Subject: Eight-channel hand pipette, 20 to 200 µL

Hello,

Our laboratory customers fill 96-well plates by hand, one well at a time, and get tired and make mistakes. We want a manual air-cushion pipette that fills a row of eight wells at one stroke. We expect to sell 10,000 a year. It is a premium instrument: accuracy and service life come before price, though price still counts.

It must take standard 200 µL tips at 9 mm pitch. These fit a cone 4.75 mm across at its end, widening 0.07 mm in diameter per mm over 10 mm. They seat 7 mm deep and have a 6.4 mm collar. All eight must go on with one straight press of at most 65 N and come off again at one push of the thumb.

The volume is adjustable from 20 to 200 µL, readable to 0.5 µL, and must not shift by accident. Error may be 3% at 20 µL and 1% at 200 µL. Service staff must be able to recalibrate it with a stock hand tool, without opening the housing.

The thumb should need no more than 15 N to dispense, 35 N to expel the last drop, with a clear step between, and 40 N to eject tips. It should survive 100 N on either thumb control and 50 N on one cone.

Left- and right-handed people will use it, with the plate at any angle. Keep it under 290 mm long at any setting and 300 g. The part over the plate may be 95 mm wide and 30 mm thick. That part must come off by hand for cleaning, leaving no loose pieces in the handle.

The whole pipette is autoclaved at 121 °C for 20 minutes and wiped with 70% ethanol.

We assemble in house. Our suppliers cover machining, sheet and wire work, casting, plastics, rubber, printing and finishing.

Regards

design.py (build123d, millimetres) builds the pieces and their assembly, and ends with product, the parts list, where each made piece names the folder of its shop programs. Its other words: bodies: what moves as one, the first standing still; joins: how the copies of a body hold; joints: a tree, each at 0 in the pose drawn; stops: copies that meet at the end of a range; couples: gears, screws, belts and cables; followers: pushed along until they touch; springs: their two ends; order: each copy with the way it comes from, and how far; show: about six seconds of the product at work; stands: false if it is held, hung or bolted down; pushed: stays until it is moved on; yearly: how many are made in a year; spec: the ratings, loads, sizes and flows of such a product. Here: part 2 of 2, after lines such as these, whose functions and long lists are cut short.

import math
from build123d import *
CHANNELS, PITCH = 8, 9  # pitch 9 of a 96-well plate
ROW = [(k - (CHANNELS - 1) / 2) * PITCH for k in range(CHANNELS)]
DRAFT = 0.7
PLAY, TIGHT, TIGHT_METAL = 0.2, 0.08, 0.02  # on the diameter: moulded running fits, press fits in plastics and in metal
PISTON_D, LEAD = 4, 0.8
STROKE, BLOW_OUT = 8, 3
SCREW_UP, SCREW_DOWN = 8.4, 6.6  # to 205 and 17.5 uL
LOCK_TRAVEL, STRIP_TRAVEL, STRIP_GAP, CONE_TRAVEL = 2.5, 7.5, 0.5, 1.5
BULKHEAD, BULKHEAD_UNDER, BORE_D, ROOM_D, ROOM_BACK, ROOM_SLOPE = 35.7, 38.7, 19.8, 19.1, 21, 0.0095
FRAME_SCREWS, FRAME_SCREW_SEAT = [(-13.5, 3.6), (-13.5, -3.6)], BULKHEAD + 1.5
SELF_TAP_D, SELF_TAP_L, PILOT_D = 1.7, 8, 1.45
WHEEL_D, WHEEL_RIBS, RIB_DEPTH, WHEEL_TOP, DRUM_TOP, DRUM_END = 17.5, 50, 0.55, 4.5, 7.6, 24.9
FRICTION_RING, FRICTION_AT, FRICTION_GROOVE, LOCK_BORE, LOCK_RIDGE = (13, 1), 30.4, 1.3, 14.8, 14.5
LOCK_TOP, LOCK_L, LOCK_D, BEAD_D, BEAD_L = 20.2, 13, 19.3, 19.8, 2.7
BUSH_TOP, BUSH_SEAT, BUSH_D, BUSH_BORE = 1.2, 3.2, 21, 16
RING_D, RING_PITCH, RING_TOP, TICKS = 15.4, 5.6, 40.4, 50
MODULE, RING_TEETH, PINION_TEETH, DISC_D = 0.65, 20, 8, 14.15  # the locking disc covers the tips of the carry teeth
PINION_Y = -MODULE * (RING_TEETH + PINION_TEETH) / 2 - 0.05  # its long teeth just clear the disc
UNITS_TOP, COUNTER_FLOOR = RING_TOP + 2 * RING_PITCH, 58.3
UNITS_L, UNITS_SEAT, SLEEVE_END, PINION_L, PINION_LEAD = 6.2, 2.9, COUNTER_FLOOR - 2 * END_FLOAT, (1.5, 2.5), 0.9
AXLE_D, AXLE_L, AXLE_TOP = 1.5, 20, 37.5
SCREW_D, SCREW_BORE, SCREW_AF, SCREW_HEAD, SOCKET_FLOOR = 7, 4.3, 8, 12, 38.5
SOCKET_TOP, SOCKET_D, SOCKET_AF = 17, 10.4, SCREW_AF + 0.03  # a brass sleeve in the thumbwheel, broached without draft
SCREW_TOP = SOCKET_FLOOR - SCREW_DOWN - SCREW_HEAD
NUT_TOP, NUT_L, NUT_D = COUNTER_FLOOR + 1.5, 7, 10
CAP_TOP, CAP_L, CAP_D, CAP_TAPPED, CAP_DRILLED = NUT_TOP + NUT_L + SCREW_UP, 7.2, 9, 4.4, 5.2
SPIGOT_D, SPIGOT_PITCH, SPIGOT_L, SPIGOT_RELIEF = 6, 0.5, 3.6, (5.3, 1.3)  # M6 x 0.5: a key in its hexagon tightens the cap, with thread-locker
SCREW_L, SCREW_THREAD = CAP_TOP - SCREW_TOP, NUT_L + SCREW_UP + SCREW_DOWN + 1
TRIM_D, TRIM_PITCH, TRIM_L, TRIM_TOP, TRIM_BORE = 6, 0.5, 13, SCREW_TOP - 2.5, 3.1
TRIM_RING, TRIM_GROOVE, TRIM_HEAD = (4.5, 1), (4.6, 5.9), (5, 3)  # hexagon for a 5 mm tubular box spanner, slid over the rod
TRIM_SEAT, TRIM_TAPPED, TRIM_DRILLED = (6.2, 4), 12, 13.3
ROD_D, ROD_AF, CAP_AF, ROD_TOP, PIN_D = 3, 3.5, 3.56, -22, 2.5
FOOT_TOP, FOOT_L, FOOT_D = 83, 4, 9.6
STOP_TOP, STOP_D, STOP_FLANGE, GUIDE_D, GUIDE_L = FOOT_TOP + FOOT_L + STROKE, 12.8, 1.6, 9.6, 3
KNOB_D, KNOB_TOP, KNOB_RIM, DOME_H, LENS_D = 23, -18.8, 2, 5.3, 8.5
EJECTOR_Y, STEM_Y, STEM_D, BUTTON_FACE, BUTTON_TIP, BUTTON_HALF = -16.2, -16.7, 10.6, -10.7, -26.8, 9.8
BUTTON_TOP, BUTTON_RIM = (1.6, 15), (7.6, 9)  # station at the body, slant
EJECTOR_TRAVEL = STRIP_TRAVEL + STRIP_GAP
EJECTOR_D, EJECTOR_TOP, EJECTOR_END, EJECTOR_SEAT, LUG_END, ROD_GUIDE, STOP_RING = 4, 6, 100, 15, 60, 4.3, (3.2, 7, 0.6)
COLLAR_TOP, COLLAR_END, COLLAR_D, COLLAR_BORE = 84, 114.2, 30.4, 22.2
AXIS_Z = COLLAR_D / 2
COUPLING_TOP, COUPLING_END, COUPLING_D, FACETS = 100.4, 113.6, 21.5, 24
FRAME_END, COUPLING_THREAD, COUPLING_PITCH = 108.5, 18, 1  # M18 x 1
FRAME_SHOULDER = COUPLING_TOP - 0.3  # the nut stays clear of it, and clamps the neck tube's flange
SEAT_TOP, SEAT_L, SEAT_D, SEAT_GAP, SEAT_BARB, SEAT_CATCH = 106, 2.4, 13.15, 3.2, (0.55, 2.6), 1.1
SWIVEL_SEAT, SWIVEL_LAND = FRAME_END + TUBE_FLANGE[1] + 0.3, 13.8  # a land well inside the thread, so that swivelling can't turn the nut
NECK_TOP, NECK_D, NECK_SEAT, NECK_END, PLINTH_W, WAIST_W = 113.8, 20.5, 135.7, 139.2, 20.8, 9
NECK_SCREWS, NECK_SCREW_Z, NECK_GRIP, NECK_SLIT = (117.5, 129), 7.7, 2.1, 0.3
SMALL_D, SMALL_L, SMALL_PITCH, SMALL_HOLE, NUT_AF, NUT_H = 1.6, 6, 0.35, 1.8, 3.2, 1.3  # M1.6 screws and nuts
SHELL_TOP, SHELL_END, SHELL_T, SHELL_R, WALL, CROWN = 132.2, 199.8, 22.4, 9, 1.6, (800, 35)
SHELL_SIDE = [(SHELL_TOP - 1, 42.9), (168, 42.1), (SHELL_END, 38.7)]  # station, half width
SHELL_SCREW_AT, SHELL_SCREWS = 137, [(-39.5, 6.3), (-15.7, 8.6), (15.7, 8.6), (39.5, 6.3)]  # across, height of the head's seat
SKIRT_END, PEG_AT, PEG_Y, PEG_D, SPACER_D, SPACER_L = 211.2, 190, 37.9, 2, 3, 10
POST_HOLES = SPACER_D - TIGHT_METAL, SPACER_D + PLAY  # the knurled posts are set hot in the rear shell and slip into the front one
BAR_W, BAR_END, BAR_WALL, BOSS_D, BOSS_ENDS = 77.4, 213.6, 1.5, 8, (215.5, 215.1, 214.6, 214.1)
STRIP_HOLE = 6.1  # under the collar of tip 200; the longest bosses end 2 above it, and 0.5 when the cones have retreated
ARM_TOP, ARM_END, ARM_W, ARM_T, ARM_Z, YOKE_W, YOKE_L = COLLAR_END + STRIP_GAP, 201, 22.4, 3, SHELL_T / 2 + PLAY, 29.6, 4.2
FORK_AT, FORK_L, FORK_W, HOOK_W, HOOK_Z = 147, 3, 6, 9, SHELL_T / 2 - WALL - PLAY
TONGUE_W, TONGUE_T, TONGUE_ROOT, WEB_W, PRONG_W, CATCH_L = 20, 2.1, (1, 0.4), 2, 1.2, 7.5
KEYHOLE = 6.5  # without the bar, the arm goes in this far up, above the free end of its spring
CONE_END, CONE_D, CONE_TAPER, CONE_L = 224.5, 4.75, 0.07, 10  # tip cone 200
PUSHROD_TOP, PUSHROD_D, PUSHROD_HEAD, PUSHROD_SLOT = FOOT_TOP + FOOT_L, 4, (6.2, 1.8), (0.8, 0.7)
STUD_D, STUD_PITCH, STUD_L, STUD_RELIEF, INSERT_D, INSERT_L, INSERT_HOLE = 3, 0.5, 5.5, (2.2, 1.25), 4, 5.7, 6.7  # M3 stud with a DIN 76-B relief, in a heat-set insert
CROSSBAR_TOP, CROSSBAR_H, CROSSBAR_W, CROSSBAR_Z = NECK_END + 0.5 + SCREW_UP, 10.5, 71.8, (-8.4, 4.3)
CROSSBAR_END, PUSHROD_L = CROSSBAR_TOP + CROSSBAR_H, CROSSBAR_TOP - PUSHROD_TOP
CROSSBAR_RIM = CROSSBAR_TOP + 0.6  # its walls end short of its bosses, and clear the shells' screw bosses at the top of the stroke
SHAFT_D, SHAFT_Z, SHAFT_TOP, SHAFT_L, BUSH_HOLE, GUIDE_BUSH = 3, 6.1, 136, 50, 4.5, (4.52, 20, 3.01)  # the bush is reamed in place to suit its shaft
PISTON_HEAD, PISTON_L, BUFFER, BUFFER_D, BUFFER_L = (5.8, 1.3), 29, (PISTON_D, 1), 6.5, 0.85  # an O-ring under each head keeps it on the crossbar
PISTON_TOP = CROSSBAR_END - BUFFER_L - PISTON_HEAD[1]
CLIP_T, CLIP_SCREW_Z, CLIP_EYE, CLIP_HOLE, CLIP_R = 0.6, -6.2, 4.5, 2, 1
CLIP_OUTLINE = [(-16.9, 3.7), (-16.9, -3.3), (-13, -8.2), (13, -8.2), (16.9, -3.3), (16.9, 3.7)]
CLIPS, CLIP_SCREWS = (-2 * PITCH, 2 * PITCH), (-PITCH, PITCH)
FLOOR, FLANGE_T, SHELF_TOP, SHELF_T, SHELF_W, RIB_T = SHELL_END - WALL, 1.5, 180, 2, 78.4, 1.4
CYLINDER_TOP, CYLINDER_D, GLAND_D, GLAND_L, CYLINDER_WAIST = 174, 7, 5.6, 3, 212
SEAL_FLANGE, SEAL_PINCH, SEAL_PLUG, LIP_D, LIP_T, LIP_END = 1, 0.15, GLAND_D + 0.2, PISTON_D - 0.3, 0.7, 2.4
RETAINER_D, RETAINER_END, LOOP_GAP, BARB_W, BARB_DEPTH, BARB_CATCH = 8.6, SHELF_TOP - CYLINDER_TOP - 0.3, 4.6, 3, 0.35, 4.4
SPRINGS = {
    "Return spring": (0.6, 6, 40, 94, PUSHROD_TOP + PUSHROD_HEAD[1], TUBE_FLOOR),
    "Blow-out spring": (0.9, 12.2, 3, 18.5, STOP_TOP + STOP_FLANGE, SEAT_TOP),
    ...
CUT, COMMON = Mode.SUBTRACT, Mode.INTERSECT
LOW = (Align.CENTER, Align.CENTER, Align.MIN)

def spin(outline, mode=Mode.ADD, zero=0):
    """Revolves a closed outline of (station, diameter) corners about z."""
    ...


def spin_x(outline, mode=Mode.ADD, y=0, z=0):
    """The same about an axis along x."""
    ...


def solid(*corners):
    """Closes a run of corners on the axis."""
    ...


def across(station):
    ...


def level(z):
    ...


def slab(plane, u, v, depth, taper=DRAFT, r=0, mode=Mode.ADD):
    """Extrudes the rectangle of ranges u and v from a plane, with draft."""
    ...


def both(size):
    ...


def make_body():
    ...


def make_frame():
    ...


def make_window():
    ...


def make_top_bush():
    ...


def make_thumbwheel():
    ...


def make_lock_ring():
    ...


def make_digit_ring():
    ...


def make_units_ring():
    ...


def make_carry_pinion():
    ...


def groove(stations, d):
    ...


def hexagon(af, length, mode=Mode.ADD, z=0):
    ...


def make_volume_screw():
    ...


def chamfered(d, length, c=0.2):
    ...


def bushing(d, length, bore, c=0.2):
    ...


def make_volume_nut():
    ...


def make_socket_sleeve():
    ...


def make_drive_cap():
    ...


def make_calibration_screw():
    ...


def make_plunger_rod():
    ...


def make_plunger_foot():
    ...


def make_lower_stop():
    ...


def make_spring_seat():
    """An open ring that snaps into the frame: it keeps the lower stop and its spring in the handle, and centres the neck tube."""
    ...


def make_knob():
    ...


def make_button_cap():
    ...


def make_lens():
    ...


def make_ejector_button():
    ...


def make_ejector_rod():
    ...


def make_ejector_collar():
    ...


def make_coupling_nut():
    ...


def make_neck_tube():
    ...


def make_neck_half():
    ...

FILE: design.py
# Manifold

def shell_form(inset):
    """The outside of a half shell, or its room when inset by the wall."""
    side = [(x, w - inset) for x, w in SHELL_SIDE[:-1]] + [(SHELL_END - inset, SHELL_SIDE[-1][1] - inset * 0.85)]
    other = [(x, -y) for x, y in side]
    outline = Face(Wire([Edge.make_three_point_arc(*other), Edge.make_line(other[2], side[2]), Edge.make_three_point_arc(*side[::-1]), Edge.make_line(side[0], other[0])]))
    with BuildPart() as form:
        extrude(outline, SHELL_T / 2 - inset, taper=DRAFT)
        fillet(form.edges().group_by(Axis.Z)[-1].filter_by(GeomType.LINE, reverse=True), SHELL_R - inset)
        with BuildSketch(Plane.XZ), Locations((SHELL_TOP + CROWN[1], 0)):
            Circle(CROWN[1] - inset)
            Rectangle(60, 2 * (CROWN[1] - inset), align=(Align.MIN, Align.CENTER))
        pivot = Axis((SHELL_TOP + CROWN[0], 0, 0), (0, 0, 1))
        revolve(form.pending_faces.pop().rotate(pivot, -5), pivot, 10, mode=COMMON)
    return form.part


def skirt_form(inset):
    """The stepped end of a half shell, which guides the stripper bar."""
    less = BAR_WALL + 0.35 + inset
    with BuildPart() as form:
        slab(Plane.XY, (SHELL_END - (0 if inset else 1), SKIRT_END - inset), both(BAR_W - 2 * less), SHELL_T / 2 - less)
        fillet(form.edges().group_by(Axis.Z)[-1].filter_by(Axis.X), SHELL_R - less)
    return form.part


def shell_room(post_hole):
    inner, inside, skirt = SHELL_T / 2 - WALL, shell_form(WALL), skirt_form(BAR_WALL)
    with BuildPart() as room:
        add(inside)
        slab(Plane.XY, (SHELL_TOP - 2, NECK_SEAT + WALL), both(PLINTH_W + 7), inner + 1, -DRAFT, mode=CUT)
        for y, seat in SHELL_SCREWS:
            slab(Plane.XY, (SHELL_TOP - 2, SHELL_SCREW_AT + 2.5), (y - 2.5 - 3 * (y < ROW[0]), y + 2.5 + 3 * (y > ROW[-1])), inner + 1, -DRAFT, 2, CUT)
        for side in (1, -1):
            slab(Plane.XY, (PEG_AT - 2, PEG_AT + 2), (side * (PEG_Y - 1.85), side * (PEG_Y + 5)), inner, -DRAFT, 1.5, CUT)
            for x in (SHELF_TOP - RIB_T, SHELF_TOP + SHELF_T + PLAY):  # the shelf bears on the upper ribs; their slopes draw it in against the cone springs
                for depth, slope in ((3, 0), (-0.8, 28)):
                    slab(level(inner - 1.6), (x, x + RIB_T), (side * 5, side * 30), depth, slope, mode=CUT)
        add(skirt)
        slab(Plane.XY, (NECK_SEAT - 1, NECK_SEAT + 3), both(WAIST_W + 0.3), inner - 0.4)
        for y in ROW:
            spin_x(solid((FLOOR - 1, 6.8), (SHELL_END + 1, 6.8), (SKIRT_END - 3, 6), (SKIRT_END + 1, 6)), y=y)
        with Locations(*[(SHELL_SCREW_AT, y) for y, seat in SHELL_SCREWS]):
            Cylinder(post_hole / 2, SPACER_L / 2 + 0.1, align=LOW)
        with BuildSketch(), Locations((PEG_AT, -PEG_Y)):  # its flats crush on the other shell's peg
            RegularPolygon(PEG_D / 2, 6, major_radius=False)
        extrude(amount=3)
    return room.part


def half_shell(post_hole):
    outside, room = [shell_form(0), skirt_form(0)], shell_room(post_hole)
    with BuildPart() as shell:
        add(outside)
        add(room, mode=CUT)
        slab(Plane.XY, (SHELL_TOP - 2, NECK_SEAT), both(PLINTH_W + 0.1), SHELL_T, -DRAFT, mode=CUT)
        for y, seat in SHELL_SCREWS:
            with Locations((SHELL_SCREW_AT, y)):
                Cylinder(SMALL_HOLE / 2, seat, align=LOW, mode=CUT)
            with Locations((SHELL_SCREW_AT, y, seat)):
                Cone(1.65, 1.72, 5, align=LOW, mode=CUT)
        with Locations((PEG_AT, PEG_Y, -2.8)):  # pressed into the other shell
            Cylinder((PEG_D + TIGHT) / 2, 3, align=LOW)
        chamfer(shell.edges().sort_by(Axis.Z)[0], 0.3)
    return shell.part


def make_rear_shell():
    return half_shell(POST_HOLES[0])


def make_front_shell():
    plain, keyhole = half_shell(POST_HOLES[1]), FORK_AT - KEYHOLE
    with BuildPart() as shell:
        add(plain)
        for last, width in ((FORK_AT + STRIP_TRAVEL, FORK_W), (keyhole, HOOK_W)):  # slot and keyhole for the arm's fork; the slot's end stops it
            slab(level(HOOK_Z), (keyhole - PLAY, last + FORK_L + PLAY), both(width + 0.3), 4, 0, mode=CUT)
    return shell.part


def make_ejector_arm():
    under, catch, top, web, yoke = level(ARM_Z), ARM_END + CATCH_L, ARM_Z + TONGUE_T, (WEB_W + PLAY) / 2, COUPLING_D + 2 * PLAY
    with BuildPart() as arm:
        slab(under, (ARM_TOP, ARM_END), both(ARM_W), ARM_T, 0)
        fillet(arm.edges().group_by(Axis.Z)[-1].filter_by(Axis.X), 1.5)
        slab(under, (ARM_TOP, ARM_TOP + YOKE_L), both(YOKE_W), -ARM_Z - 1)
        slab(under, (ARM_TOP, ARM_TOP + YOKE_L), both(YOKE_W), 1, 0)
        with BuildSketch(across(ARM_TOP - 1)):
            Circle(yoke / 2)
            Trapezoid(yoke + 0.2, 3, 88, align=(Align.CENTER, Align.MAX))
        extrude(amount=YOKE_L + 2, mode=CUT)
        slab(under, (FORK_AT, FORK_AT + FORK_L), both(FORK_W), SHAFT_Z - 1.4 - ARM_Z)  # fork, hooked under the shell's wall
        slab(level(HOOK_Z), (FORK_AT, FORK_AT + FORK_L), both(HOOK_W), -1.5, 0)
        with BuildSketch(across(FORK_AT - 1)), Locations((0, SHAFT_Z - 3)):
            SlotCenterToCenter(6, SHAFT_D + PLAY, rotation=90)
        extrude(amount=FORK_L + 2, mode=CUT)
        with BuildSketch(Plane.XZ):  # tongue with a sloped root
            Polygon((ARM_END, ARM_Z), (catch + 2, ARM_Z), (catch + 2, top - 0.4), (catch + 0.5, top), (ARM_END + TONGUE_ROOT[0], top), (ARM_END, top + TONGUE_ROOT[1]), align=None)
        extrude(amount=TONGUE_W / 2, both=True)
        with BuildSketch(under):  # two barbed prongs astride the web of the bar's socket
            Polygon((ARM_END, 0), (catch + 2, 0), (catch + 2, web + 0.3), (catch + 0.3, web - 0.5), (catch, web - 0.5), (catch, web), (ARM_END, web), align=None)
            with Locations((ARM_END, web + PRONG_W)):
                Rectangle(CATCH_L + 2, 1, align=(Align.MIN, Align.MIN))
            mirror(about=Plane.XZ)
        extrude(amount=ARM_T, mode=CUT)
    return arm.part


def make_stripper_bar():
    catch = ARM_END + CATCH_L - PLAY
    with BuildPart() as bar:
        slab(across(SHELL_END), both(BAR_W), both(SHELL_T), BAR_END - SHELL_END, r=SHELL_R)
        fillet(bar.faces().sort_by(Axis.X)[-1].edges(), 1.6)
        with BuildPart() as socket:
            slab(across(ARM_END), both(ARM_W + 1), (ARM_Z - 3, ARM_Z + ARM_T + 0.4), BAR_END - ARM_END - 1.6, r=1.5)
            fillet(socket.faces().sort_by(Axis.X)[-1].edges(), 0.8)
        for k, y in enumerate(ROW):
            spin_x(solid((BAR_END - 1, BOSS_D + 0.4), (BOSS_ENDS[int(abs(k - (CHANNELS - 1) / 2))], BOSS_D - 0.4)), y=y)
        with BuildPart(mode=CUT) as room:
            slab(across(SHELL_END), both(BAR_W - 2 * BAR_WALL), both(SHELL_T - 2 * BAR_WALL), BAR_END - SHELL_END - BAR_WALL, r=SHELL_R - BAR_WALL)
            fillet(room.faces().sort_by(Axis.X)[-1].edges(), 0.8)
        for y in ROW:
            spin_x(solid((BAR_END - BAR_WALL, STRIP_HOLE - 0.08), (BOSS_ENDS[0], STRIP_HOLE)), CUT, y)
        height, (root, rise) = (ARM_Z - 0.05, ARM_Z + TONGUE_T + 0.05), TONGUE_ROOT
        for side in (1, -1):  # passages for the arm's tongue; the web between them ties their roof
            slab(across(catch), (side * WEB_W / 2, side * (TONGUE_W + PLAY) / 2), height, ARM_END - catch, -0.55, mode=CUT)
        slab(across(catch), both(TONGUE_W + PLAY), height, BAR_END - catch, -0.55, mode=CUT)
        with BuildSketch(Plane.XZ):
            Polygon((ARM_END, height[1]), (ARM_END + root, height[1]), (ARM_END, height[1] + rise), align=None)
        extrude(amount=(TONGUE_W + PLAY) / 2, both=True, mode=CUT)
    return bar.part


# Inside the manifold

def make_crossbar():
    screws, floor = [(c + y, CLIP_SCREW_Z) for c in CLIPS for y in CLIP_SCREWS], PISTON_TOP - 1.5
    with BuildPart() as bar:
        slab(across(CROSSBAR_END), both(CROSSBAR_W), CROSSBAR_Z, CROSSBAR_RIM - CROSSBAR_END, r=2.5)
        slab(across(floor), both(CROSSBAR_W - 4), (CROSSBAR_Z[0] + 2, CROSSBAR_Z[1] - 2), -CROSSBAR_H, -DRAFT, 1, CUT)
        for y, z, d in [(0, 0, 7.8), (0, -SHAFT_Z, 6.2)] + [(y, z, 3.9) for y, z in screws]:
            spin_x(solid((CROSSBAR_TOP, d - 0.2), (CROSSBAR_END, d)), y=y, z=z)
        spin_x(solid((CROSSBAR_TOP, 5.6), (CROSSBAR_END, 5.35)), CUT, 0, SHAFT_Z)  # clears the stripper spring
        spin_x(solid((CROSSBAR_TOP, INSERT_D), (CROSSBAR_TOP + INSERT_HOLE, INSERT_D))[:-1] + [(CROSSBAR_TOP + INSERT_HOLE + 0.3 * INSERT_D, 0)], CUT)
        spin_x(solid((CROSSBAR_TOP, BUSH_HOLE), (CROSSBAR_END, BUSH_HOLE)), CUT, 0, -SHAFT_Z)
        for y, z in screws:
            spin_x(solid((CROSSBAR_END - SELF_TAP_L - 0.8, PILOT_D - 0.1), (CROSSBAR_END, PILOT_D + 0.04)), CUT, y, z)
        with BuildSketch(across(CROSSBAR_END)), GridLocations(PITCH, 0, CHANNELS, 1):
            Circle(BUFFER_D / 2)
        extrude(amount=PISTON_TOP - CROSSBAR_END, mode=CUT)
    return bar.part


def make_piston_clip():
    with BuildPart() as clip:
        with BuildSketch() as blank:
            Polygon(*CLIP_OUTLINE, align=None)
            fillet(blank.vertices(), CLIP_R)
            with GridLocations(PITCH, 0, CHANNELS // 2, 1):
                Circle(CLIP_EYE / 2, mode=CUT)
            with Locations(*[(y, CLIP_SCREW_Z) for y in CLIP_SCREWS]):
                Circle(CLIP_HOLE / 2, mode=CUT)
        extrude(amount=CLIP_T)
    return clip.part


def headed(head, d, *corners):
    return solid((0, head[0]), (head[1], head[0]), (head[1], d), *corners)


def piston_outline(d):
    length = PISTON_HEAD[1] + PISTON_L
    return headed(PISTON_HEAD, d, (length - 0.6, d), (length, d - 0.7))


def make_piston():
    with BuildPart() as piston:
        spin(piston_outline(PISTON_D))
    return piston.part


def make_pushrod():
    (neck, relief), tip = STUD_RELIEF, PUSHROD_L + STUD_L
    with BuildPart() as rod:
        spin(headed(PUSHROD_HEAD, PUSHROD_D, (PUSHROD_L, PUSHROD_D), (PUSHROD_L, neck), (PUSHROD_L + relief, neck), (PUSHROD_L + relief, STUD_D), (tip - 0.3, STUD_D), (tip, neck)))
        Box(8, *PUSHROD_SLOT, align=LOW, mode=CUT)
    return rod.part


def make_guide_shaft():
    with BuildPart() as shaft:
        spin(solid(*chamfered(SHAFT_D, SHAFT_L, 0.3)))
    return shaft.part


def make_guide_bush():
    return bushing(*GUIDE_BUSH)


def make_screw_post():
    return bushing(SPACER_D, SPACER_L, SMALL_D)


def make_shelf():
    under, stop, socket = SHELF_TOP + SHELF_T, FLOOR - FLANGE_T - CONE_TRAVEL, SHAFT_TOP + SHAFT_L
    with BuildPart() as shelf:
        slab(across(SHELF_TOP), both(SHELF_W), both(SHELL_T - 2 * WALL - 0.4), SHELF_T, 0, SHELL_R - WALL)
        for side in (1, -1):
            for way in (1, -1):
                slab(across(under), (way * 2.2, way * CROSSBAR_W / 2), (side * 4.6, side * 6.3), stop - under, 0.55)
            spin_x(solid((under, 6), (socket, 5.8)), z=side * SHAFT_Z)
            spin_x(solid((SHELF_TOP, SHAFT_D - TIGHT_METAL), (socket, SHAFT_D - TIGHT_METAL)), CUT, z=side * SHAFT_Z)
        with BuildSketch(across(SHELF_TOP)), GridLocations(PITCH, 0, CHANNELS, 1):
            Circle((CYLINDER_D + PLAY) / 2)
        extrude(amount=SHELF_T, mode=CUT)
    return shelf.part


def make_cylinder():
    gland, cone = CYLINDER_TOP + GLAND_L, CONE_END - CONE_L
    with BuildPart() as cylinder:
        spin(solid((CYLINDER_TOP, CYLINDER_D), (FLOOR, CYLINDER_D), (FLOOR, 6.6), (FLOOR + 4, 6.6), (FLOOR + 8, 5.8), (CYLINDER_WAIST, 5.8), (cone, CONE_D + CONE_TAPER * CONE_L), (CONE_END, CONE_D)), zero=CYLINDER_TOP)
        fillet(cylinder.edges().sort_by(Axis.Z)[-1], 0.9)
        slab(level(FLOOR - CYLINDER_TOP), both(11.6), both(PITCH - 0.3), -FLANGE_T, 0, 1.5)
        spin(solid((CYLINDER_TOP, GLAND_D + 0.2), (CYLINDER_TOP + 0.3, GLAND_D), (gland, GLAND_D - 0.05), (gland + 0.6, PISTON_D + 0.6), (FLOOR + 1.4, PISTON_D + 0.2), (FLOOR + 3, 2.3), (CYLINDER_WAIST, 2),
                   (CONE_END, 2.25)), CUT, CYLINDER_TOP)
        groove((BARB_CATCH, RETAINER_END), CYLINDER_D - 2 * BARB_DEPTH - 0.1)
    return cylinder.part


def make_piston_seal():
    """A lip seal of 50 Shore, greased with PFPE: its plug seals in the gland, and only the free lip presses on the piston, with about 0.4 N."""
    with BuildPart() as seal:
        spin([(-SEAL_FLANGE, PISTON_D + 0.4), (-SEAL_FLANGE, CYLINDER_D), (0, CYLINDER_D), (0, SEAL_PLUG), (1.2, SEAL_PLUG), (LIP_END, LIP_D + 2 * LIP_T), (LIP_END, LIP_D), (1.2, PISTON_D + 0.35)])
    return seal.part


def make_seal_retainer():
    """A cap with two sprung loops. It pinches the seal's flange, and keeps cylinder and spring on the shelf while the shells are open."""
    under, bore, r = SEAL_PINCH - SEAL_FLANGE, CYLINDER_D + 0.1, CYLINDER_D / 2
    with BuildPart() as retainer:
        spin([(under - 1.1, PISTON_D + 0.8), (under - 1.1, RETAINER_D), (RETAINER_END, RETAINER_D), (RETAINER_END, bore + 0.06), (under, bore - 0.06), (under, PISTON_D + PLAY), (under - 0.6, PISTON_D + PLAY)])
        slab(level(under), both(LOOP_GAP), both(PITCH + 1), RETAINER_END - under, -0.55, mode=CUT)
        slab(level(under), both(PITCH), both(BARB_W), BARB_CATCH - under, 0, mode=CUT)
        with BuildSketch(Plane.XZ):
            Polygon((r + 0.3, BARB_CATCH), (r + 0.3, RETAINER_END), (r + 0.1, RETAINER_END), (r - BARB_DEPTH, BARB_CATCH + 0.3), (r - BARB_DEPTH, BARB_CATCH), align=None)
            mirror(about=Plane.YZ)
        extrude(amount=BARB_W / 2, both=True)
    return retainer.part


def make_spring(name):
    wire, outer, coils, free, start, end = SPRINGS[name]
    with BuildPart() as spring:
        spin([(0, outer - 2 * wire), (0, outer), (end - start, outer), (end - start, outer - 2 * wire)])
    return spring.part


# Bought parts

def make_o_ring(bore, cord):
    with BuildPart() as ring:
        Torus((bore + cord) / 2, cord / 2)
    return ring.part


def make_pan_screw(d, length, head, tip):
    with BuildPart() as screw:
        spin(solid((-length, tip[0]), (tip[1] - length, d), (0, d), (0, 3.2), (head - 0.7, 3.2), (head, 2.1)))
        with BuildSketch(level(head)):
            Rectangle(1.7, 0.4)
            Rectangle(0.4, 1.7)
        extrude(amount=-0.7, mode=CUT)
    return screw.part


def make_slotted_screw():
    with BuildPart() as screw:
        spin(solid((-SMALL_L, 1.2), (0.2 - SMALL_L, SMALL_D), (0, SMALL_D), (0, 3), (0.9, 3), (1.1, 2.6)))
        slab(level(0.6), both(4), both(0.45), 1, 0, mode=CUT)
    return screw.part


def make_nut():
    with BuildPart() as nut:
        hexagon(NUT_AF, NUT_H)
        spin(solid((0, SMALL_D), (NUT_H, SMALL_D)), CUT)
    return nut.part


def make_insert():
    with BuildPart() as insert:
        spin([(-INSERT_L, STUD_D), (-INSERT_L, INSERT_D), (0, INSERT_D), (0, STUD_D)])
    return insert.part


def make_stop_ring():
    groove, outer, thick = STOP_RING
    with BuildPart() as ring:
        with BuildSketch():
            Circle(outer / 2)
            Circle(groove / 2, mode=CUT)
            Rectangle(outer, 0.84 * groove, align=(Align.MIN, Align.CENTER), mode=CUT)
        extrude(amount=thick)
    return ring.part


def make_axle():
    with BuildPart() as axle:
        spin(solid(*chamfered(AXLE_D, AXLE_L, 0.15)))
    return axle.part


HOME = Pos(0, 0, AXIS_Z)
OVER = HOME * Rot(180, 0, 0)


def at(station, y=0, z=0):
    """Lays a round piece along the axis, from a station toward the cones."""
    return HOME * Pos(station, y, z) * Rot(0, 90, 0)


if __name__ == "__main__":
    digit_ring, pinion, half, piston, cylinder, retainer = make_digit_ring(), make_carry_pinion(), make_neck_half(), make_piston(), make_cylinder(), make_seal_retainer()
    clip, shaft, post, seal, buffer, cone_spring, nut = make_piston_clip(), make_guide_shaft(), make_screw_post(), make_piston_seal(), make_o_ring(*BUFFER), make_spring("Cone spring"), make_nut()
    tapping, neck_screw, shell_screw = make_pan_screw(SELF_TAP_D, SELF_TAP_L, 1.4, (0.3, 1.35)), make_pan_screw(SMALL_D, SMALL_L, 1.3, (1.2, 0.2)), make_slotted_screw()
    assembly = Compound(children=[
        HOME * make_body(),  # Body-1
        HOME * make_frame(),  # Frame-1
        HOME * make_window(),  # Window-1
        *[at(FRAME_SCREW_SEAT, y, z) * Rot(180, 0, 0) * tapping for y, z in FRAME_SCREWS],  # Tapping screw
        at(BUSH_TOP) * make_top_bush(),  # Top bush-1
        at(WHEEL_TOP) * make_thumbwheel(),  # Thumbwheel-1
        at(SOCKET_TOP) * make_socket_sleeve(),  # Socket sleeve-1
        at(FRICTION_AT) * make_o_ring(*FRICTION_RING),  # Friction ring-1
        at(LOCK_TOP) * make_lock_ring(),  # Lock ring-1
        at(UNITS_TOP + UNITS_SEAT) * make_spring("Counter spring"),  # Counter spring-1
        at(UNITS_TOP) * make_units_ring(),  # Units ring-1
        *[at(UNITS_TOP - k * RING_PITCH) * Rot(0, 0, 36 - 36 * k) * digit_ring for k in (1, 2)],  # Digit ring
        *[at(UNITS_TOP - k * RING_PITCH - PINION_LEAD, PINION_Y) * pinion for k in (0, 1)],  # Carry pinion
        at(AXLE_TOP, PINION_Y) * make_axle(),  # Pinion axle-1
        at(NUT_TOP) * make_volume_nut(),  # Volume nut-1
        at(SCREW_TOP) * make_volume_screw(),  # Volume screw-1
        at(CAP_TOP) * make_drive_cap(),  # Drive cap-1
        at(TRIM_TOP) * make_calibration_screw(),  # Calibration screw-1
        at(TRIM_TOP + sum(TRIM_GROOVE) / 2) * make_o_ring(*TRIM_RING),  # Calibration O-ring-1
        at(ROD_TOP) * make_plunger_rod(),  # Plunger rod-1
        at(FOOT_TOP) * make_plunger_foot(),  # Plunger foot-1
        at(KNOB_TOP) * make_knob(),  # Knob-1
        at(KNOB_TOP) * make_button_cap(),  # Button cap-1
        at(KNOB_TOP - DOME_H) * make_lens(),  # Lens-1
        at(STOP_TOP) * make_lower_stop(),  # Lower stop-1
        at(STOP_TOP + STOP_FLANGE) * make_spring("Blow-out spring"),  # Blow-out spring-1
        at(SEAT_TOP) * make_spring_seat(),  # Spring seat-1
        HOME * make_ejector_button(),  # Ejector button-1
        at(EJECTOR_TOP, EJECTOR_Y) * make_ejector_rod(),  # Ejector rod-1
        at(LUG_END, EJECTOR_Y) * make_stop_ring(),  # Stop ring-1
        at(EJECTOR_SEAT, EJECTOR_Y) * make_spring("Ejector spring"),  # Ejector spring-1
        HOME * make_ejector_collar(),  # Ejector collar-1
        at(COUPLING_TOP) * make_coupling_nut(),  # Coupling nut-1
        at(FRAME_END - GUIDE_L) * make_neck_tube(),  # Neck tube-1
        *[side * half for side in (HOME, OVER)],  # Neck half
        *[side * Pos(x, NECK_GRIP, NECK_SCREW_Z) * Rot(-90, 0, 0) * neck_screw for side in (HOME, OVER) for x in NECK_SCREWS],  # Neck screw
        *[side * Pos(x, -NECK_GRIP, NECK_SCREW_Z) * Rot(90, 0, 0) * nut for side in (HOME, OVER) for x in NECK_SCREWS],  # Neck nut
        HOME * make_front_shell(),  # Front shell-1
        OVER * make_rear_shell(),  # Rear shell-1
        *[OVER * Pos(SHELL_SCREW_AT, y, -SPACER_L / 2) * post for y, seat in SHELL_SCREWS],  # Screw post
        *[side * Pos(SHELL_SCREW_AT, y, seat) * Rot(0, 0, 3 * y) * shell_screw for side in (HOME, OVER) for y, seat in SHELL_SCREWS],  # Shell screw
        at(PUSHROD_TOP) * make_pushrod(),  # Pushrod-1
        at(PUSHROD_TOP + PUSHROD_HEAD[1]) * make_spring("Return spring"),  # Return spring-1
        HOME * make_crossbar(),  # Crossbar-1
        at(CROSSBAR_TOP) * Rot(180, 0, 0) * make_insert(),  # Crossbar insert-1
        at(CROSSBAR_TOP, 0, -SHAFT_Z) * make_guide_bush(),  # Guide bush-1
        *[at(SHAFT_TOP, 0, side * SHAFT_Z) * shaft for side in (-1, 1)],  # Guide shaft
        *[at(PISTON_TOP, y) * piston for y in ROW],  # Piston
        *[at(CROSSBAR_END - BUFFER_L / 2, y) * buffer for y in ROW],  # Piston buffer
        *[at(CROSSBAR_END, y) * Rot(0, 0, 90) * clip for y in CLIPS],  # Piston clip
        *[at(CROSSBAR_END + CLIP_T, c + y, CLIP_SCREW_Z) * tapping for c in CLIPS for y in CLIP_SCREWS],  # Tapping screw
        HOME * make_shelf(),  # Shelf-1
        *[at(CYLINDER_TOP, y) * cylinder for y in ROW],  # Cylinder
        *[at(CYLINDER_TOP, y) * seal for y in ROW],  # Piston seal
        *[at(CYLINDER_TOP, y) * retainer for y in ROW],  # Seal retainer
        *[at(SHELF_TOP + SHELF_T, y) * cone_spring for y in ROW],  # Cone spring
        HOME * make_ejector_arm(),  # Ejector arm-1
        HOME * make_stripper_bar(),  # Stripper bar-1
        at(FORK_AT + FORK_L, 0, SHAFT_Z) * make_spring("Stripper spring"),  # Stripper spring-1
    ])

GREY, BLACK, ORANGE, WHITE, STEEL = "#c3c7bb plastic", "#1b1d22 plastic", "#f2621b plastic", "#f1f0ea plastic", "stainless steel"
MADE = {
    ("PP-GF30", GREY): ["Body", "Front shell", "Rear shell"],
    ("PP-GF30", BLACK): ["Ejector collar", "Coupling nut", "Neck half", "Ejector arm", "Stripper bar"],
    ("PP", BLACK): ["Lock ring"],
    ("PP", GREY): ["Knob"],
    ("PP", ORANGE): ["Button cap", "Ejector button"],
    ("PPS-GF40", BLACK): ["Frame", "Neck tube"],
    ("PVDF", BLACK): ["Thumbwheel", "Top bush"],
    ("PVDF", WHITE): ["Units ring", "Digit ring", "Cylinder", "Seal retainer"],
    ("PEEK", "#b8a98f plastic"): ["Carry pinion"],
    ("PEI", "#b9832f plastic"): ["Lower stop", "Spring seat", "Crossbar", "Shelf"],
    ("rubber EPDM", "black rubber"): ["Piston seal"],
    ("PC", "clear"): ["Window", "Lens"],
    ("stainless steel 303", STEEL): ["Volume screw", "Plunger rod", "Plunger foot", "Ejector rod", "Guide shaft"],
    ("stainless steel 304", STEEL): ["Pushrod", *SPRINGS],
    ("stainless steel 316", STEEL): ["Piston"],
    ("stainless spring steel 301", STEEL): ["Piston clip"],
    ("brass C360", "nickel"): ["Volume nut", "Socket sleeve", "Drive cap", "Calibration screw", "Guide bush", "Screw post"],
}
pieces = {name: {"folder": name.lower().replace(" ", "_").replace("-", "_"), "material": material, "finish": finish} for (material, finish), names in MADE.items() for name in names}
for name, male, d, pitch, start, end in [
    ("Volume screw", True, SCREW_D, LEAD, SCREW_L - SCREW_THREAD, SCREW_L),
    ("Volume screw", False, TRIM_D, TRIM_PITCH, TRIM_SEAT[1], TRIM_TAPPED),
    ("Volume screw", True, SPIGOT_D, SPIGOT_PITCH, SCREW_L + SPIGOT_RELIEF[1], SCREW_L + SPIGOT_L),
    ("Drive cap", False, SPIGOT_D, SPIGOT_PITCH, 0, CAP_TAPPED),
    ("Volume nut", False, SCREW_D, LEAD, 0, NUT_L),
    ("Calibration screw", True, TRIM_D, TRIM_PITCH, TRIM_GROOVE[1], TRIM_L),
    ("Coupling nut", False, COUPLING_THREAD, COUPLING_PITCH, 0, FRAME_END + 0.5 - COUPLING_TOP),
    ("Pushrod", True, STUD_D, STUD_PITCH, PUSHROD_L + STUD_L, PUSHROD_L + STUD_RELIEF[1]),
    ("Screw post", False, SMALL_D, SMALL_PITCH, 0, SPACER_L),
]:
    pieces[name].setdefault("threads", []).append({"male": male, "d": d, "pitch": pitch, "from": [0, 0, start], "to": [0, 0, end]})
pieces["Frame"]["threads"] = [{"male": True, "d": COUPLING_THREAD, "pitch": COUPLING_PITCH, "from": [FRAME_SHOULDER, 0, 0], "to": [FRAME_END, 0, 0]}]
pieces["Crossbar insert"] = {"bought": f"INSERT M{STUD_D}x{INSERT_L}", "finish": "nickel"}
for name, (bore, cord) in {"Friction ring": FRICTION_RING, "Calibration O-ring": TRIM_RING, "Piston buffer": BUFFER}.items():
    pieces[name] = {"bought": f"ORING {bore}x{cord}", "material": "rubber EPDM", "finish": "black rubber"}
pieces["Friction ring"]["bought"] += " 50 Shore A, greased with PFPE"

for name, bought in {"Tapping screw": f"TAPPING {SELF_TAP_D}x{SELF_TAP_L}", "Neck screw": f"ISO7045 M{SMALL_D}x{SMALL_L}", "Neck nut": f"ISO4032 M{SMALL_D}", "Stop ring": f"DIN6799 {STOP_RING[0]}",
                     "Pinion axle": f"ISO2338 {AXLE_D}x{AXLE_L}", "Shell screw": f"slotted cheese head screw ISO 1207 M{SMALL_D} x {SMALL_L}, stainless A2"}.items():
    pieces[name] = {"bought": bought, "material": "stainless steel 304", "finish": STEEL}
pieces["Shell screw"]["threads"] = [{"male": True, "d": SMALL_D, "pitch": SMALL_PITCH, "from": [0, 0, 0], "to": [0, 0, -SMALL_L]}]

DOWN, UP, FRONT, REAR = [1, 0, 0], [-1, 0, 0], [0, 0, 1], [0, 0, -1]
EACH = range(1, CHANNELS + 1)
TURN_UP, TURN_DOWN, FULL_STROKE = -360 * SCREW_UP / LEAD, 360 * SCREW_DOWN / LEAD, STROKE + SCREW_UP


def on_axis(station, y=0, z=0):
    return [station, y, AXIS_Z + z]


def copies(name, first, last):
    return [f"{name}-{k}" for k in range(first, last + 1)]


def joint(name, kind, on, station, y=0, **more):
    return {"name": name, "type": kind, "on": on, "moves": name, "at": on_axis(station, y), "axis": DOWN, **more}


def spring(name, upper, lower, y=0, z=0, k=1):
    return {"copy": f"{name}-{k}", "from": [upper, on_axis(SPRINGS[name][4], y, z)], "to": [lower, on_axis(SPRINGS[name][5], y, z)]}


def put(names, way=None, travel=0, **more):
    return {"put": [names] if isinstance(names, str) else names, **({"from": way, "travel": travel} if way else {}), **more}


def group(name, *steps):
    return {"group": name, "steps": list(steps)}


def act(name, moves, gripped, place, by, curve):
    return {"act": name, "joint": moves, "from": curve[0][0], "to": curve[-1][0], "grip": gripped, "at": place, "hold": "Body-1", "by": by, "curve": curve, "source": "worked"}


THUMB, SEALS = on_axis(KNOB_TOP - DOME_H), [[f"Piston seal-{k}", f"Piston-{k}"] for k in EACH]
DETENT, LOCK_GRIP = [["Friction ring-1", "Lock ring-1"]], on_axis(LOCK_TOP + BEAD_L / 2, z=BEAD_D / 2)
CLAMP = ["Neck tube-1", "Coupling nut-1"]
ACTS = [
    # The nut is finger-tight, about 100 N on the flange
    act("swivel manifold", "manifold", "Front shell-1", on_axis(SHELL_SIDE[1][0], ROW[0], SHELL_T / 2), [CLAMP, ["Neck tube-1", "Frame-1"], "preload of the nut"], [[0, 0], [2, 10], [5, 8], [90, 8]]),
    act("unlock volume", "lock", "Lock ring-1", LOCK_GRIP, DETENT, [[0, 1.5], [0.6, 6], [1.25, 3], [1.9, -0.5], [LOCK_TRAVEL, 0]]),
    act("volume dial", "wheel", "Thumbwheel-1", on_axis((DRUM_TOP + DRUM_END) / 2, z=WHEEL_D / 2), DETENT, [[0, 0], [5, 25], [15, 18], [360, 18]]),
    act("lock volume", "lock", "Lock ring-1", LOCK_GRIP, DETENT, [[LOCK_TRAVEL, 1.5], [1.9, 6], [1.25, 3], [0.6, -0.5], [0, 0]]),
    # The force on one channel, which its spring passes on to the tip's taper: all eight give at once, at 44 to 58 N; the tips are not drawn
    act("tip on", "cone 1", "Cylinder-1", on_axis(CONE_END, ROW[0]), ["Cone spring-1", SEALS[0], "tip wedging on the cone"], [[0, 5.5], [-CONE_TRAVEL, 7.3]]),
    act("plunger first stop", "plunger", "Lens-1", THUMB, ["Return spring-1", *SEALS], [[0, 9], [FULL_STROKE, 12]]),
    act("fill", "plunger", "Knob-1", on_axis(KNOB_TOP + KNOB_RIM / 2, z=KNOB_D / 2), ["Return spring-1", *SEALS], [[FULL_STROKE, -9.2], [0, -6.2]]),
    act("dispense", "plunger", "Lens-1", THUMB, ["Return spring-1", *SEALS], [[0, 9], [FULL_STROKE, 12]]),
    act("plunger blow-out", "plunger", "Lens-1", THUMB, ["Return spring-1", "Blow-out spring-1", *SEALS], [[FULL_STROKE, 12], [FULL_STROKE + 0.1, 24.2], [FULL_STROKE + BLOW_OUT, 28.6]]),
    act("tip eject", "ejector", "Ejector button-1", on_axis(BUTTON_TOP[0] + 2, STEM_Y - 1.5), ["Ejector spring-1", "Stripper spring-1", "tips wedged on the cones"],
        [[0, 2.5], [STRIP_GAP, 5], [2.5, 6.5], [2.8, 25], [4.2, 25], [4.7, 8.5], [EJECTOR_TRAVEL, 11]]),
]

product = {
    "name": "8-channel pipettor, 20 to 200 uL",
    "yearly": 10000,
    "stands": False,
    "spec": {
        "size": [249, 86, COLLAR_D],
        "mates": [["Cylinder-1", "tip cone 200"], ["Cylinder-1", "pitch 9"]],
        "wetted": [f"{name}-{k}" for name in ("Cylinder", "Piston", "Piston seal") for k in EACH],  # by vapour and splashes; only the tips hold the sample
        "meets": ["water", "ethanol", "autoclave"],
        "range_c": [4, 121],
        "work": [{"drive": "plunger", "by": "finger", "out": "pistons", "travel": FULL_STROKE + BLOW_OUT, "newtons": 3},
                 {"drive": "ejector", "by": "finger", "out": "stripper", "travel": STRIP_TRAVEL, "newtons": 20}],
        "loads": [{"joint": "plunger", "newtons": 100}, {"joint": "ejector", "newtons": 100}, {"on": "Cylinder-1", "newtons": 50, "way": UP}],
        "acts": ACTS,
    },
    "pieces": pieces,
    "bodies": {
        "handle": ["Body-1", "Frame-1"],
        "lock": ["Lock ring-1"],
        "wheel": ["Thumbwheel-1", "Socket sleeve-1", "Friction ring-1", "Units ring-1"],
        "screw": ["Volume screw-1", "Drive cap-1"],
        "calibration": ["Calibration screw-1", "Calibration O-ring-1"],
        "first carry": ["Carry pinion-1"], "tens": ["Digit ring-1"], "second carry": ["Carry pinion-2"], "hundreds": ["Digit ring-2"],
        "plunger": ["Plunger rod-1", "Plunger foot-1", "Knob-1", "Button cap-1", "Lens-1"],
        "blow-out": ["Lower stop-1"],
        "ejector": ["Ejector button-1", "Ejector rod-1", "Stop ring-1", "Ejector collar-1"],
        "coupling": ["Coupling nut-1"],
        "manifold": ["Neck tube-1", "Front shell-1", "Rear shell-1", "Shelf-1", *copies("Neck half", 1, 2), *copies("Neck screw", 1, 4), *copies("Neck nut", 1, 4),
                     *copies("Screw post", 1, 4), *copies("Shell screw", 1, 8), *copies("Guide shaft", 1, 2)],
        "pistons": ["Crossbar-1", "Crossbar insert-1", "Pushrod-1", "Return spring-1", "Guide bush-1", *copies("Piston", 1, CHANNELS), *copies("Piston buffer", 1, CHANNELS),
                    *copies("Piston clip", 1, 2), *copies("Tapping screw", 3, 6)],
        "stripper": ["Ejector arm-1", "Stripper bar-1"],
        **{f"cone {k}": [f"Cylinder-{k}", f"Piston seal-{k}", f"Seal retainer-{k}"] for k in EACH},
    },
    "joins": [
        ["Volume nut-1", "Frame-1", "press"], ["Crossbar insert-1", "Crossbar-1", "press"], ["Socket sleeve-1", "Thumbwheel-1", "press"],  # all three are knurled and set hot, so that the plastic flows round them
        ["Top bush-1", "Body-1", "snap"], ["Spring seat-1", "Frame-1", "snap"],
        ["Plunger foot-1", "Plunger rod-1", "press"], ["Knob-1", "Plunger rod-1", "snap"], ["Button cap-1", "Knob-1", "snap"],
        ["Ejector button-1", "Ejector rod-1", "press"], ["Ejector collar-1", "Ejector rod-1", "press"], ["Guide bush-1", "Crossbar-1", "press"],
        ["Ejector arm-1", "Stripper bar-1", "snap"],
        *[[f"Seal retainer-{k}", f"Cylinder-{k}", "snap"] for k in EACH],
        *[[shaft, "Shelf-1", "press"] for shaft in copies("Guide shaft", 1, 2)],
        *[[post, "Rear shell-1", "press"] for post in copies("Screw post", 1, 4)], ["Front shell-1", "Rear shell-1", "press"],
    ],
    "joints": [
        joint("lock", "slide", "handle", FRICTION_AT, range=[0, LOCK_TRAVEL], holds_by=["Friction ring-1", "Lock ring-1"]),
        joint("wheel", "hinge", "handle", BULKHEAD, range=[TURN_UP, TURN_DOWN], after={"lock": LOCK_TRAVEL}, holds_by=["Friction ring-1", "Lock ring-1"]),
        joint("screw", "slide", "wheel", SCREW_TOP + SCREW_HEAD / 2, range=[-SCREW_UP, SCREW_DOWN]),
        # One turn each way is the limit of use, not a stop; the screw takes the sprung plunger along, which need not be pressed first
        joint("calibration", "screw", "screw", TRIM_TOP, pitch=TRIM_PITCH, range=[-360, 360], after={"plunger": TRIM_PITCH}, holds_by=["Calibration O-ring-1", "Volume screw-1"]),
        joint("first carry", "hinge", "handle", UNITS_TOP, PINION_Y),
        joint("tens", "hinge", "handle", UNITS_TOP - RING_PITCH / 2),
        joint("second carry", "hinge", "handle", UNITS_TOP - RING_PITCH, PINION_Y),
        joint("hundreds", "hinge", "handle", RING_TOP + RING_PITCH / 2),
        # The plunger works at every setting, and has its whole travel at the highest
        joint("plunger", "slide", "screw", CAP_TOP, range=[0, FULL_STROKE + BLOW_OUT], after={"wheel": TURN_UP}),
        joint("blow-out", "slide", "handle", STOP_TOP, range=[0, BLOW_OUT]),
        joint("ejector", "slide", "handle", BULKHEAD, EJECTOR_Y, range=[0, EJECTOR_TRAVEL]),
        # The nut is turned while the manifold is held still
        joint("coupling", "screw", "handle", COUPLING_TOP, pitch=COUPLING_PITCH, range=[0, 360 * (FRAME_END - COUPLING_TOP) / COUPLING_PITCH], holds_by=CLAMP, comes_out=True, lifted=True),
        joint("manifold", "hinge", "coupling", SWIVEL_SEAT, holds_by=CLAMP, lifted=True),
        joint("pistons", "slide", "manifold", CROSSBAR_TOP, range=[-SCREW_UP, STROKE + BLOW_OUT]),
        joint("stripper", "slide", "manifold", SHELL_END, range=[0, STRIP_TRAVEL]),
        *[joint(f"cone {k}", "slide", "manifold", FLOOR, y, range=[-CONE_TRAVEL, 0]) for k, y in zip(EACH, ROW)],
    ],
    "couples": [
        {"follows": "screw", "drive": "wheel", "ratio": LEAD / 360, "between": ["Volume screw-1", "Volume nut-1"]},
        {"follows": "hundreds", "drive": "second carry", "ratio": -PINION_TEETH / RING_TEETH, "between": ["Digit ring-2", "Carry pinion-2"]},
    ],
    "followers": [
        {"joint": "first carry", "between": ["Carry pinion-1", "Units ring-1"], "pushed": True},
        {"joint": "tens", "between": ["Digit ring-1", "Carry pinion-1"], "pushed": True},
        {"joint": "second carry", "between": ["Carry pinion-2", "Digit ring-1"], "pushed": True},
        {"joint": "pistons", "between": ["Pushrod-1", "Plunger foot-1"], "toward": -1},
        {"joint": "blow-out", "between": ["Lower stop-1", "Plunger foot-1"], "toward": -1},
        {"joint": "stripper", "between": ["Ejector arm-1", "Ejector collar-1"], "toward": -1},
    ],
    "stops": [{"joint": name, "at": value, "between": [a, b]} for name, value, a, b in [
        ("lock", 0, "Lock ring-1", "Thumbwheel-1"), ("lock", LOCK_TRAVEL, "Lock ring-1", "Body-1"),
        ("screw", -SCREW_UP, "Drive cap-1", "Volume nut-1"), ("screw", SCREW_DOWN, "Volume screw-1", "Thumbwheel-1"),
        ("plunger", 0, "Plunger rod-1", "Calibration screw-1"), ("blow-out", BLOW_OUT, "Lower stop-1", "Neck tube-1"),
        ("ejector", 0, "Stop ring-1", "Frame-1"), ("ejector", EJECTOR_TRAVEL, "Ejector button-1", "Body-1"), ("coupling", 0, "Neck tube-1", "Frame-1"),
        *[(f"cone {k}", value, f"Cylinder-{k}", other) for k in EACH for value, other in ((0, "Rear shell-1"), (-CONE_TRAVEL, "Shelf-1"))],
    ]],
    "springs": [
        spring("Return spring", "pistons", "manifold"), spring("Blow-out spring", "blow-out", "handle"), spring("Ejector spring", "ejector", "handle", EJECTOR_Y),
        spring("Counter spring", "wheel", "handle"), spring("Stripper spring", "stripper", "manifold", z=SHAFT_Z), *[spring("Cone spring", "manifold", f"cone {k}", y, k=k) for k, y in zip(EACH, ROW)],
    ],
    "order": [
        put("Body-1"),
        group("counter", put("Frame-1"), put("Volume nut-1", DOWN, 55), *[put(name, UP, 25) for name in ("Counter spring-1", "Units ring-1", "Carry pinion-1", "Digit ring-1", "Carry pinion-2", "Digit ring-2", "Pinion axle-1", "Window-1")]),
        put("@counter", DOWN, 65), put(copies("Tapping screw", 1, 2), UP, 50), put("Lock ring-1", UP, 40),
        group("wheel", put("Thumbwheel-1"), put("Socket sleeve-1", UP, 36), put("Friction ring-1", DOWN, 32)), put("@wheel", UP, 65),
        group("trim", put("Calibration screw-1"), put("Calibration O-ring-1", UP, 5)),
        group("screw", put("Volume screw-1"), put("@trim", UP, 12)), put("@screw", UP, 85), put("Drive cap-1", DOWN, 40), put("Top bush-1", UP, 15),
        group("plunger", put("Plunger rod-1"), put("Plunger foot-1", DOWN, 6)), put("@plunger", DOWN, 135),
        group("ejector", put("Ejector rod-1"), put("Stop ring-1", FRONT, 6)), put("@ejector", DOWN, 110),
        put("Ejector spring-1", UP, 40), put("Ejector button-1", UP, 35), put("Ejector collar-1", DOWN, 30), put("Lower stop-1", DOWN, 25), put("Blow-out spring-1", DOWN, 22),
        put("Spring seat-1", DOWN, 6),
        group("manifold",
              put("Crossbar-1"), put("Crossbar insert-1", UP, 8), put("Guide bush-1", DOWN, 22), put(copies("Piston", 1, CHANNELS), DOWN, 10),
              put(copies("Piston buffer", 1, CHANNELS), DOWN, 32), put(copies("Piston clip", 1, 2), DOWN, 35), put(copies("Tapping screw", 3, 6), DOWN, 40),
              group("neck", put("Neck tube-1"), put("Coupling nut-1", DOWN, 38), put("Return spring-1", UP, 50), put("Pushrod-1", UP, 70)), put("@neck", UP, 10),
              *[group(f"channel {k}", put(f"Cylinder-{k}"), put(f"Piston seal-{k}", UP, 6), put(f"Cone spring-{k}", UP, 28)) for k in EACH],
              group("cones", put("Shelf-1"), put(copies("Guide shaft", 1, 2), UP, 12), *[step for k in EACH for step in (put(f"@channel {k}", DOWN, 28), put(f"Seal retainer-{k}", UP, 10))],
                    put("Stripper spring-1", UP, 48)),
              put("@cones", DOWN, 55), put("Neck half-1", [0, 1, 0], 15), put("Neck half-2", [0, -1, 0], 15),
              put(copies("Neck nut", 1, 2), [0, -1, 0], 12), put(copies("Neck nut", 3, 4), [0, 1, 0], 12),
              put(copies("Neck screw", 1, 2), [0, 1, 0], 15), put(copies("Neck screw", 3, 4), [0, -1, 0], 15),
              group("rear", put("Rear shell-1"), put(copies("Screw post", 1, 4), FRONT, 18)), put("@rear", REAR, 25), put("Front shell-1", FRONT, 25),
              put(copies("Shell screw", 1, 4), FRONT, 14), put(copies("Shell screw", 5, 8), REAR, 14), put("Ejector arm-1", path=[[-KEYHOLE, 0, 0], [0, 0, 20]]), put("Stripper bar-1", DOWN, 28)),
        put("@manifold", DOWN, 32),
        group("button", put("Knob-1"), put("Lens-1", UP, 4), put("Button cap-1", UP, 8)), put("@button", UP, 12),
    ],
    "show": [
        {"move": {"lock": LOCK_TRAVEL}, "seconds": 0.4}, {"move": {"wheel": 360}, "seconds": 1}, {"move": {"wheel": 0}, "seconds": 1}, {"move": {"lock": 0}, "seconds": 0.4},
        {"move": {"plunger": STROKE}, "seconds": 0.6}, {"move": {"plunger": 0}, "seconds": 0.8}, {"move": {"plunger": STROKE + BLOW_OUT}, "seconds": 0.8}, {"move": {"plunger": 0}, "seconds": 0.4},
        {"move": {"ejector": EJECTOR_TRAVEL}, "seconds": 0.5}, {"move": {"ejector": 0}, "seconds": 0.4},
    ],
}
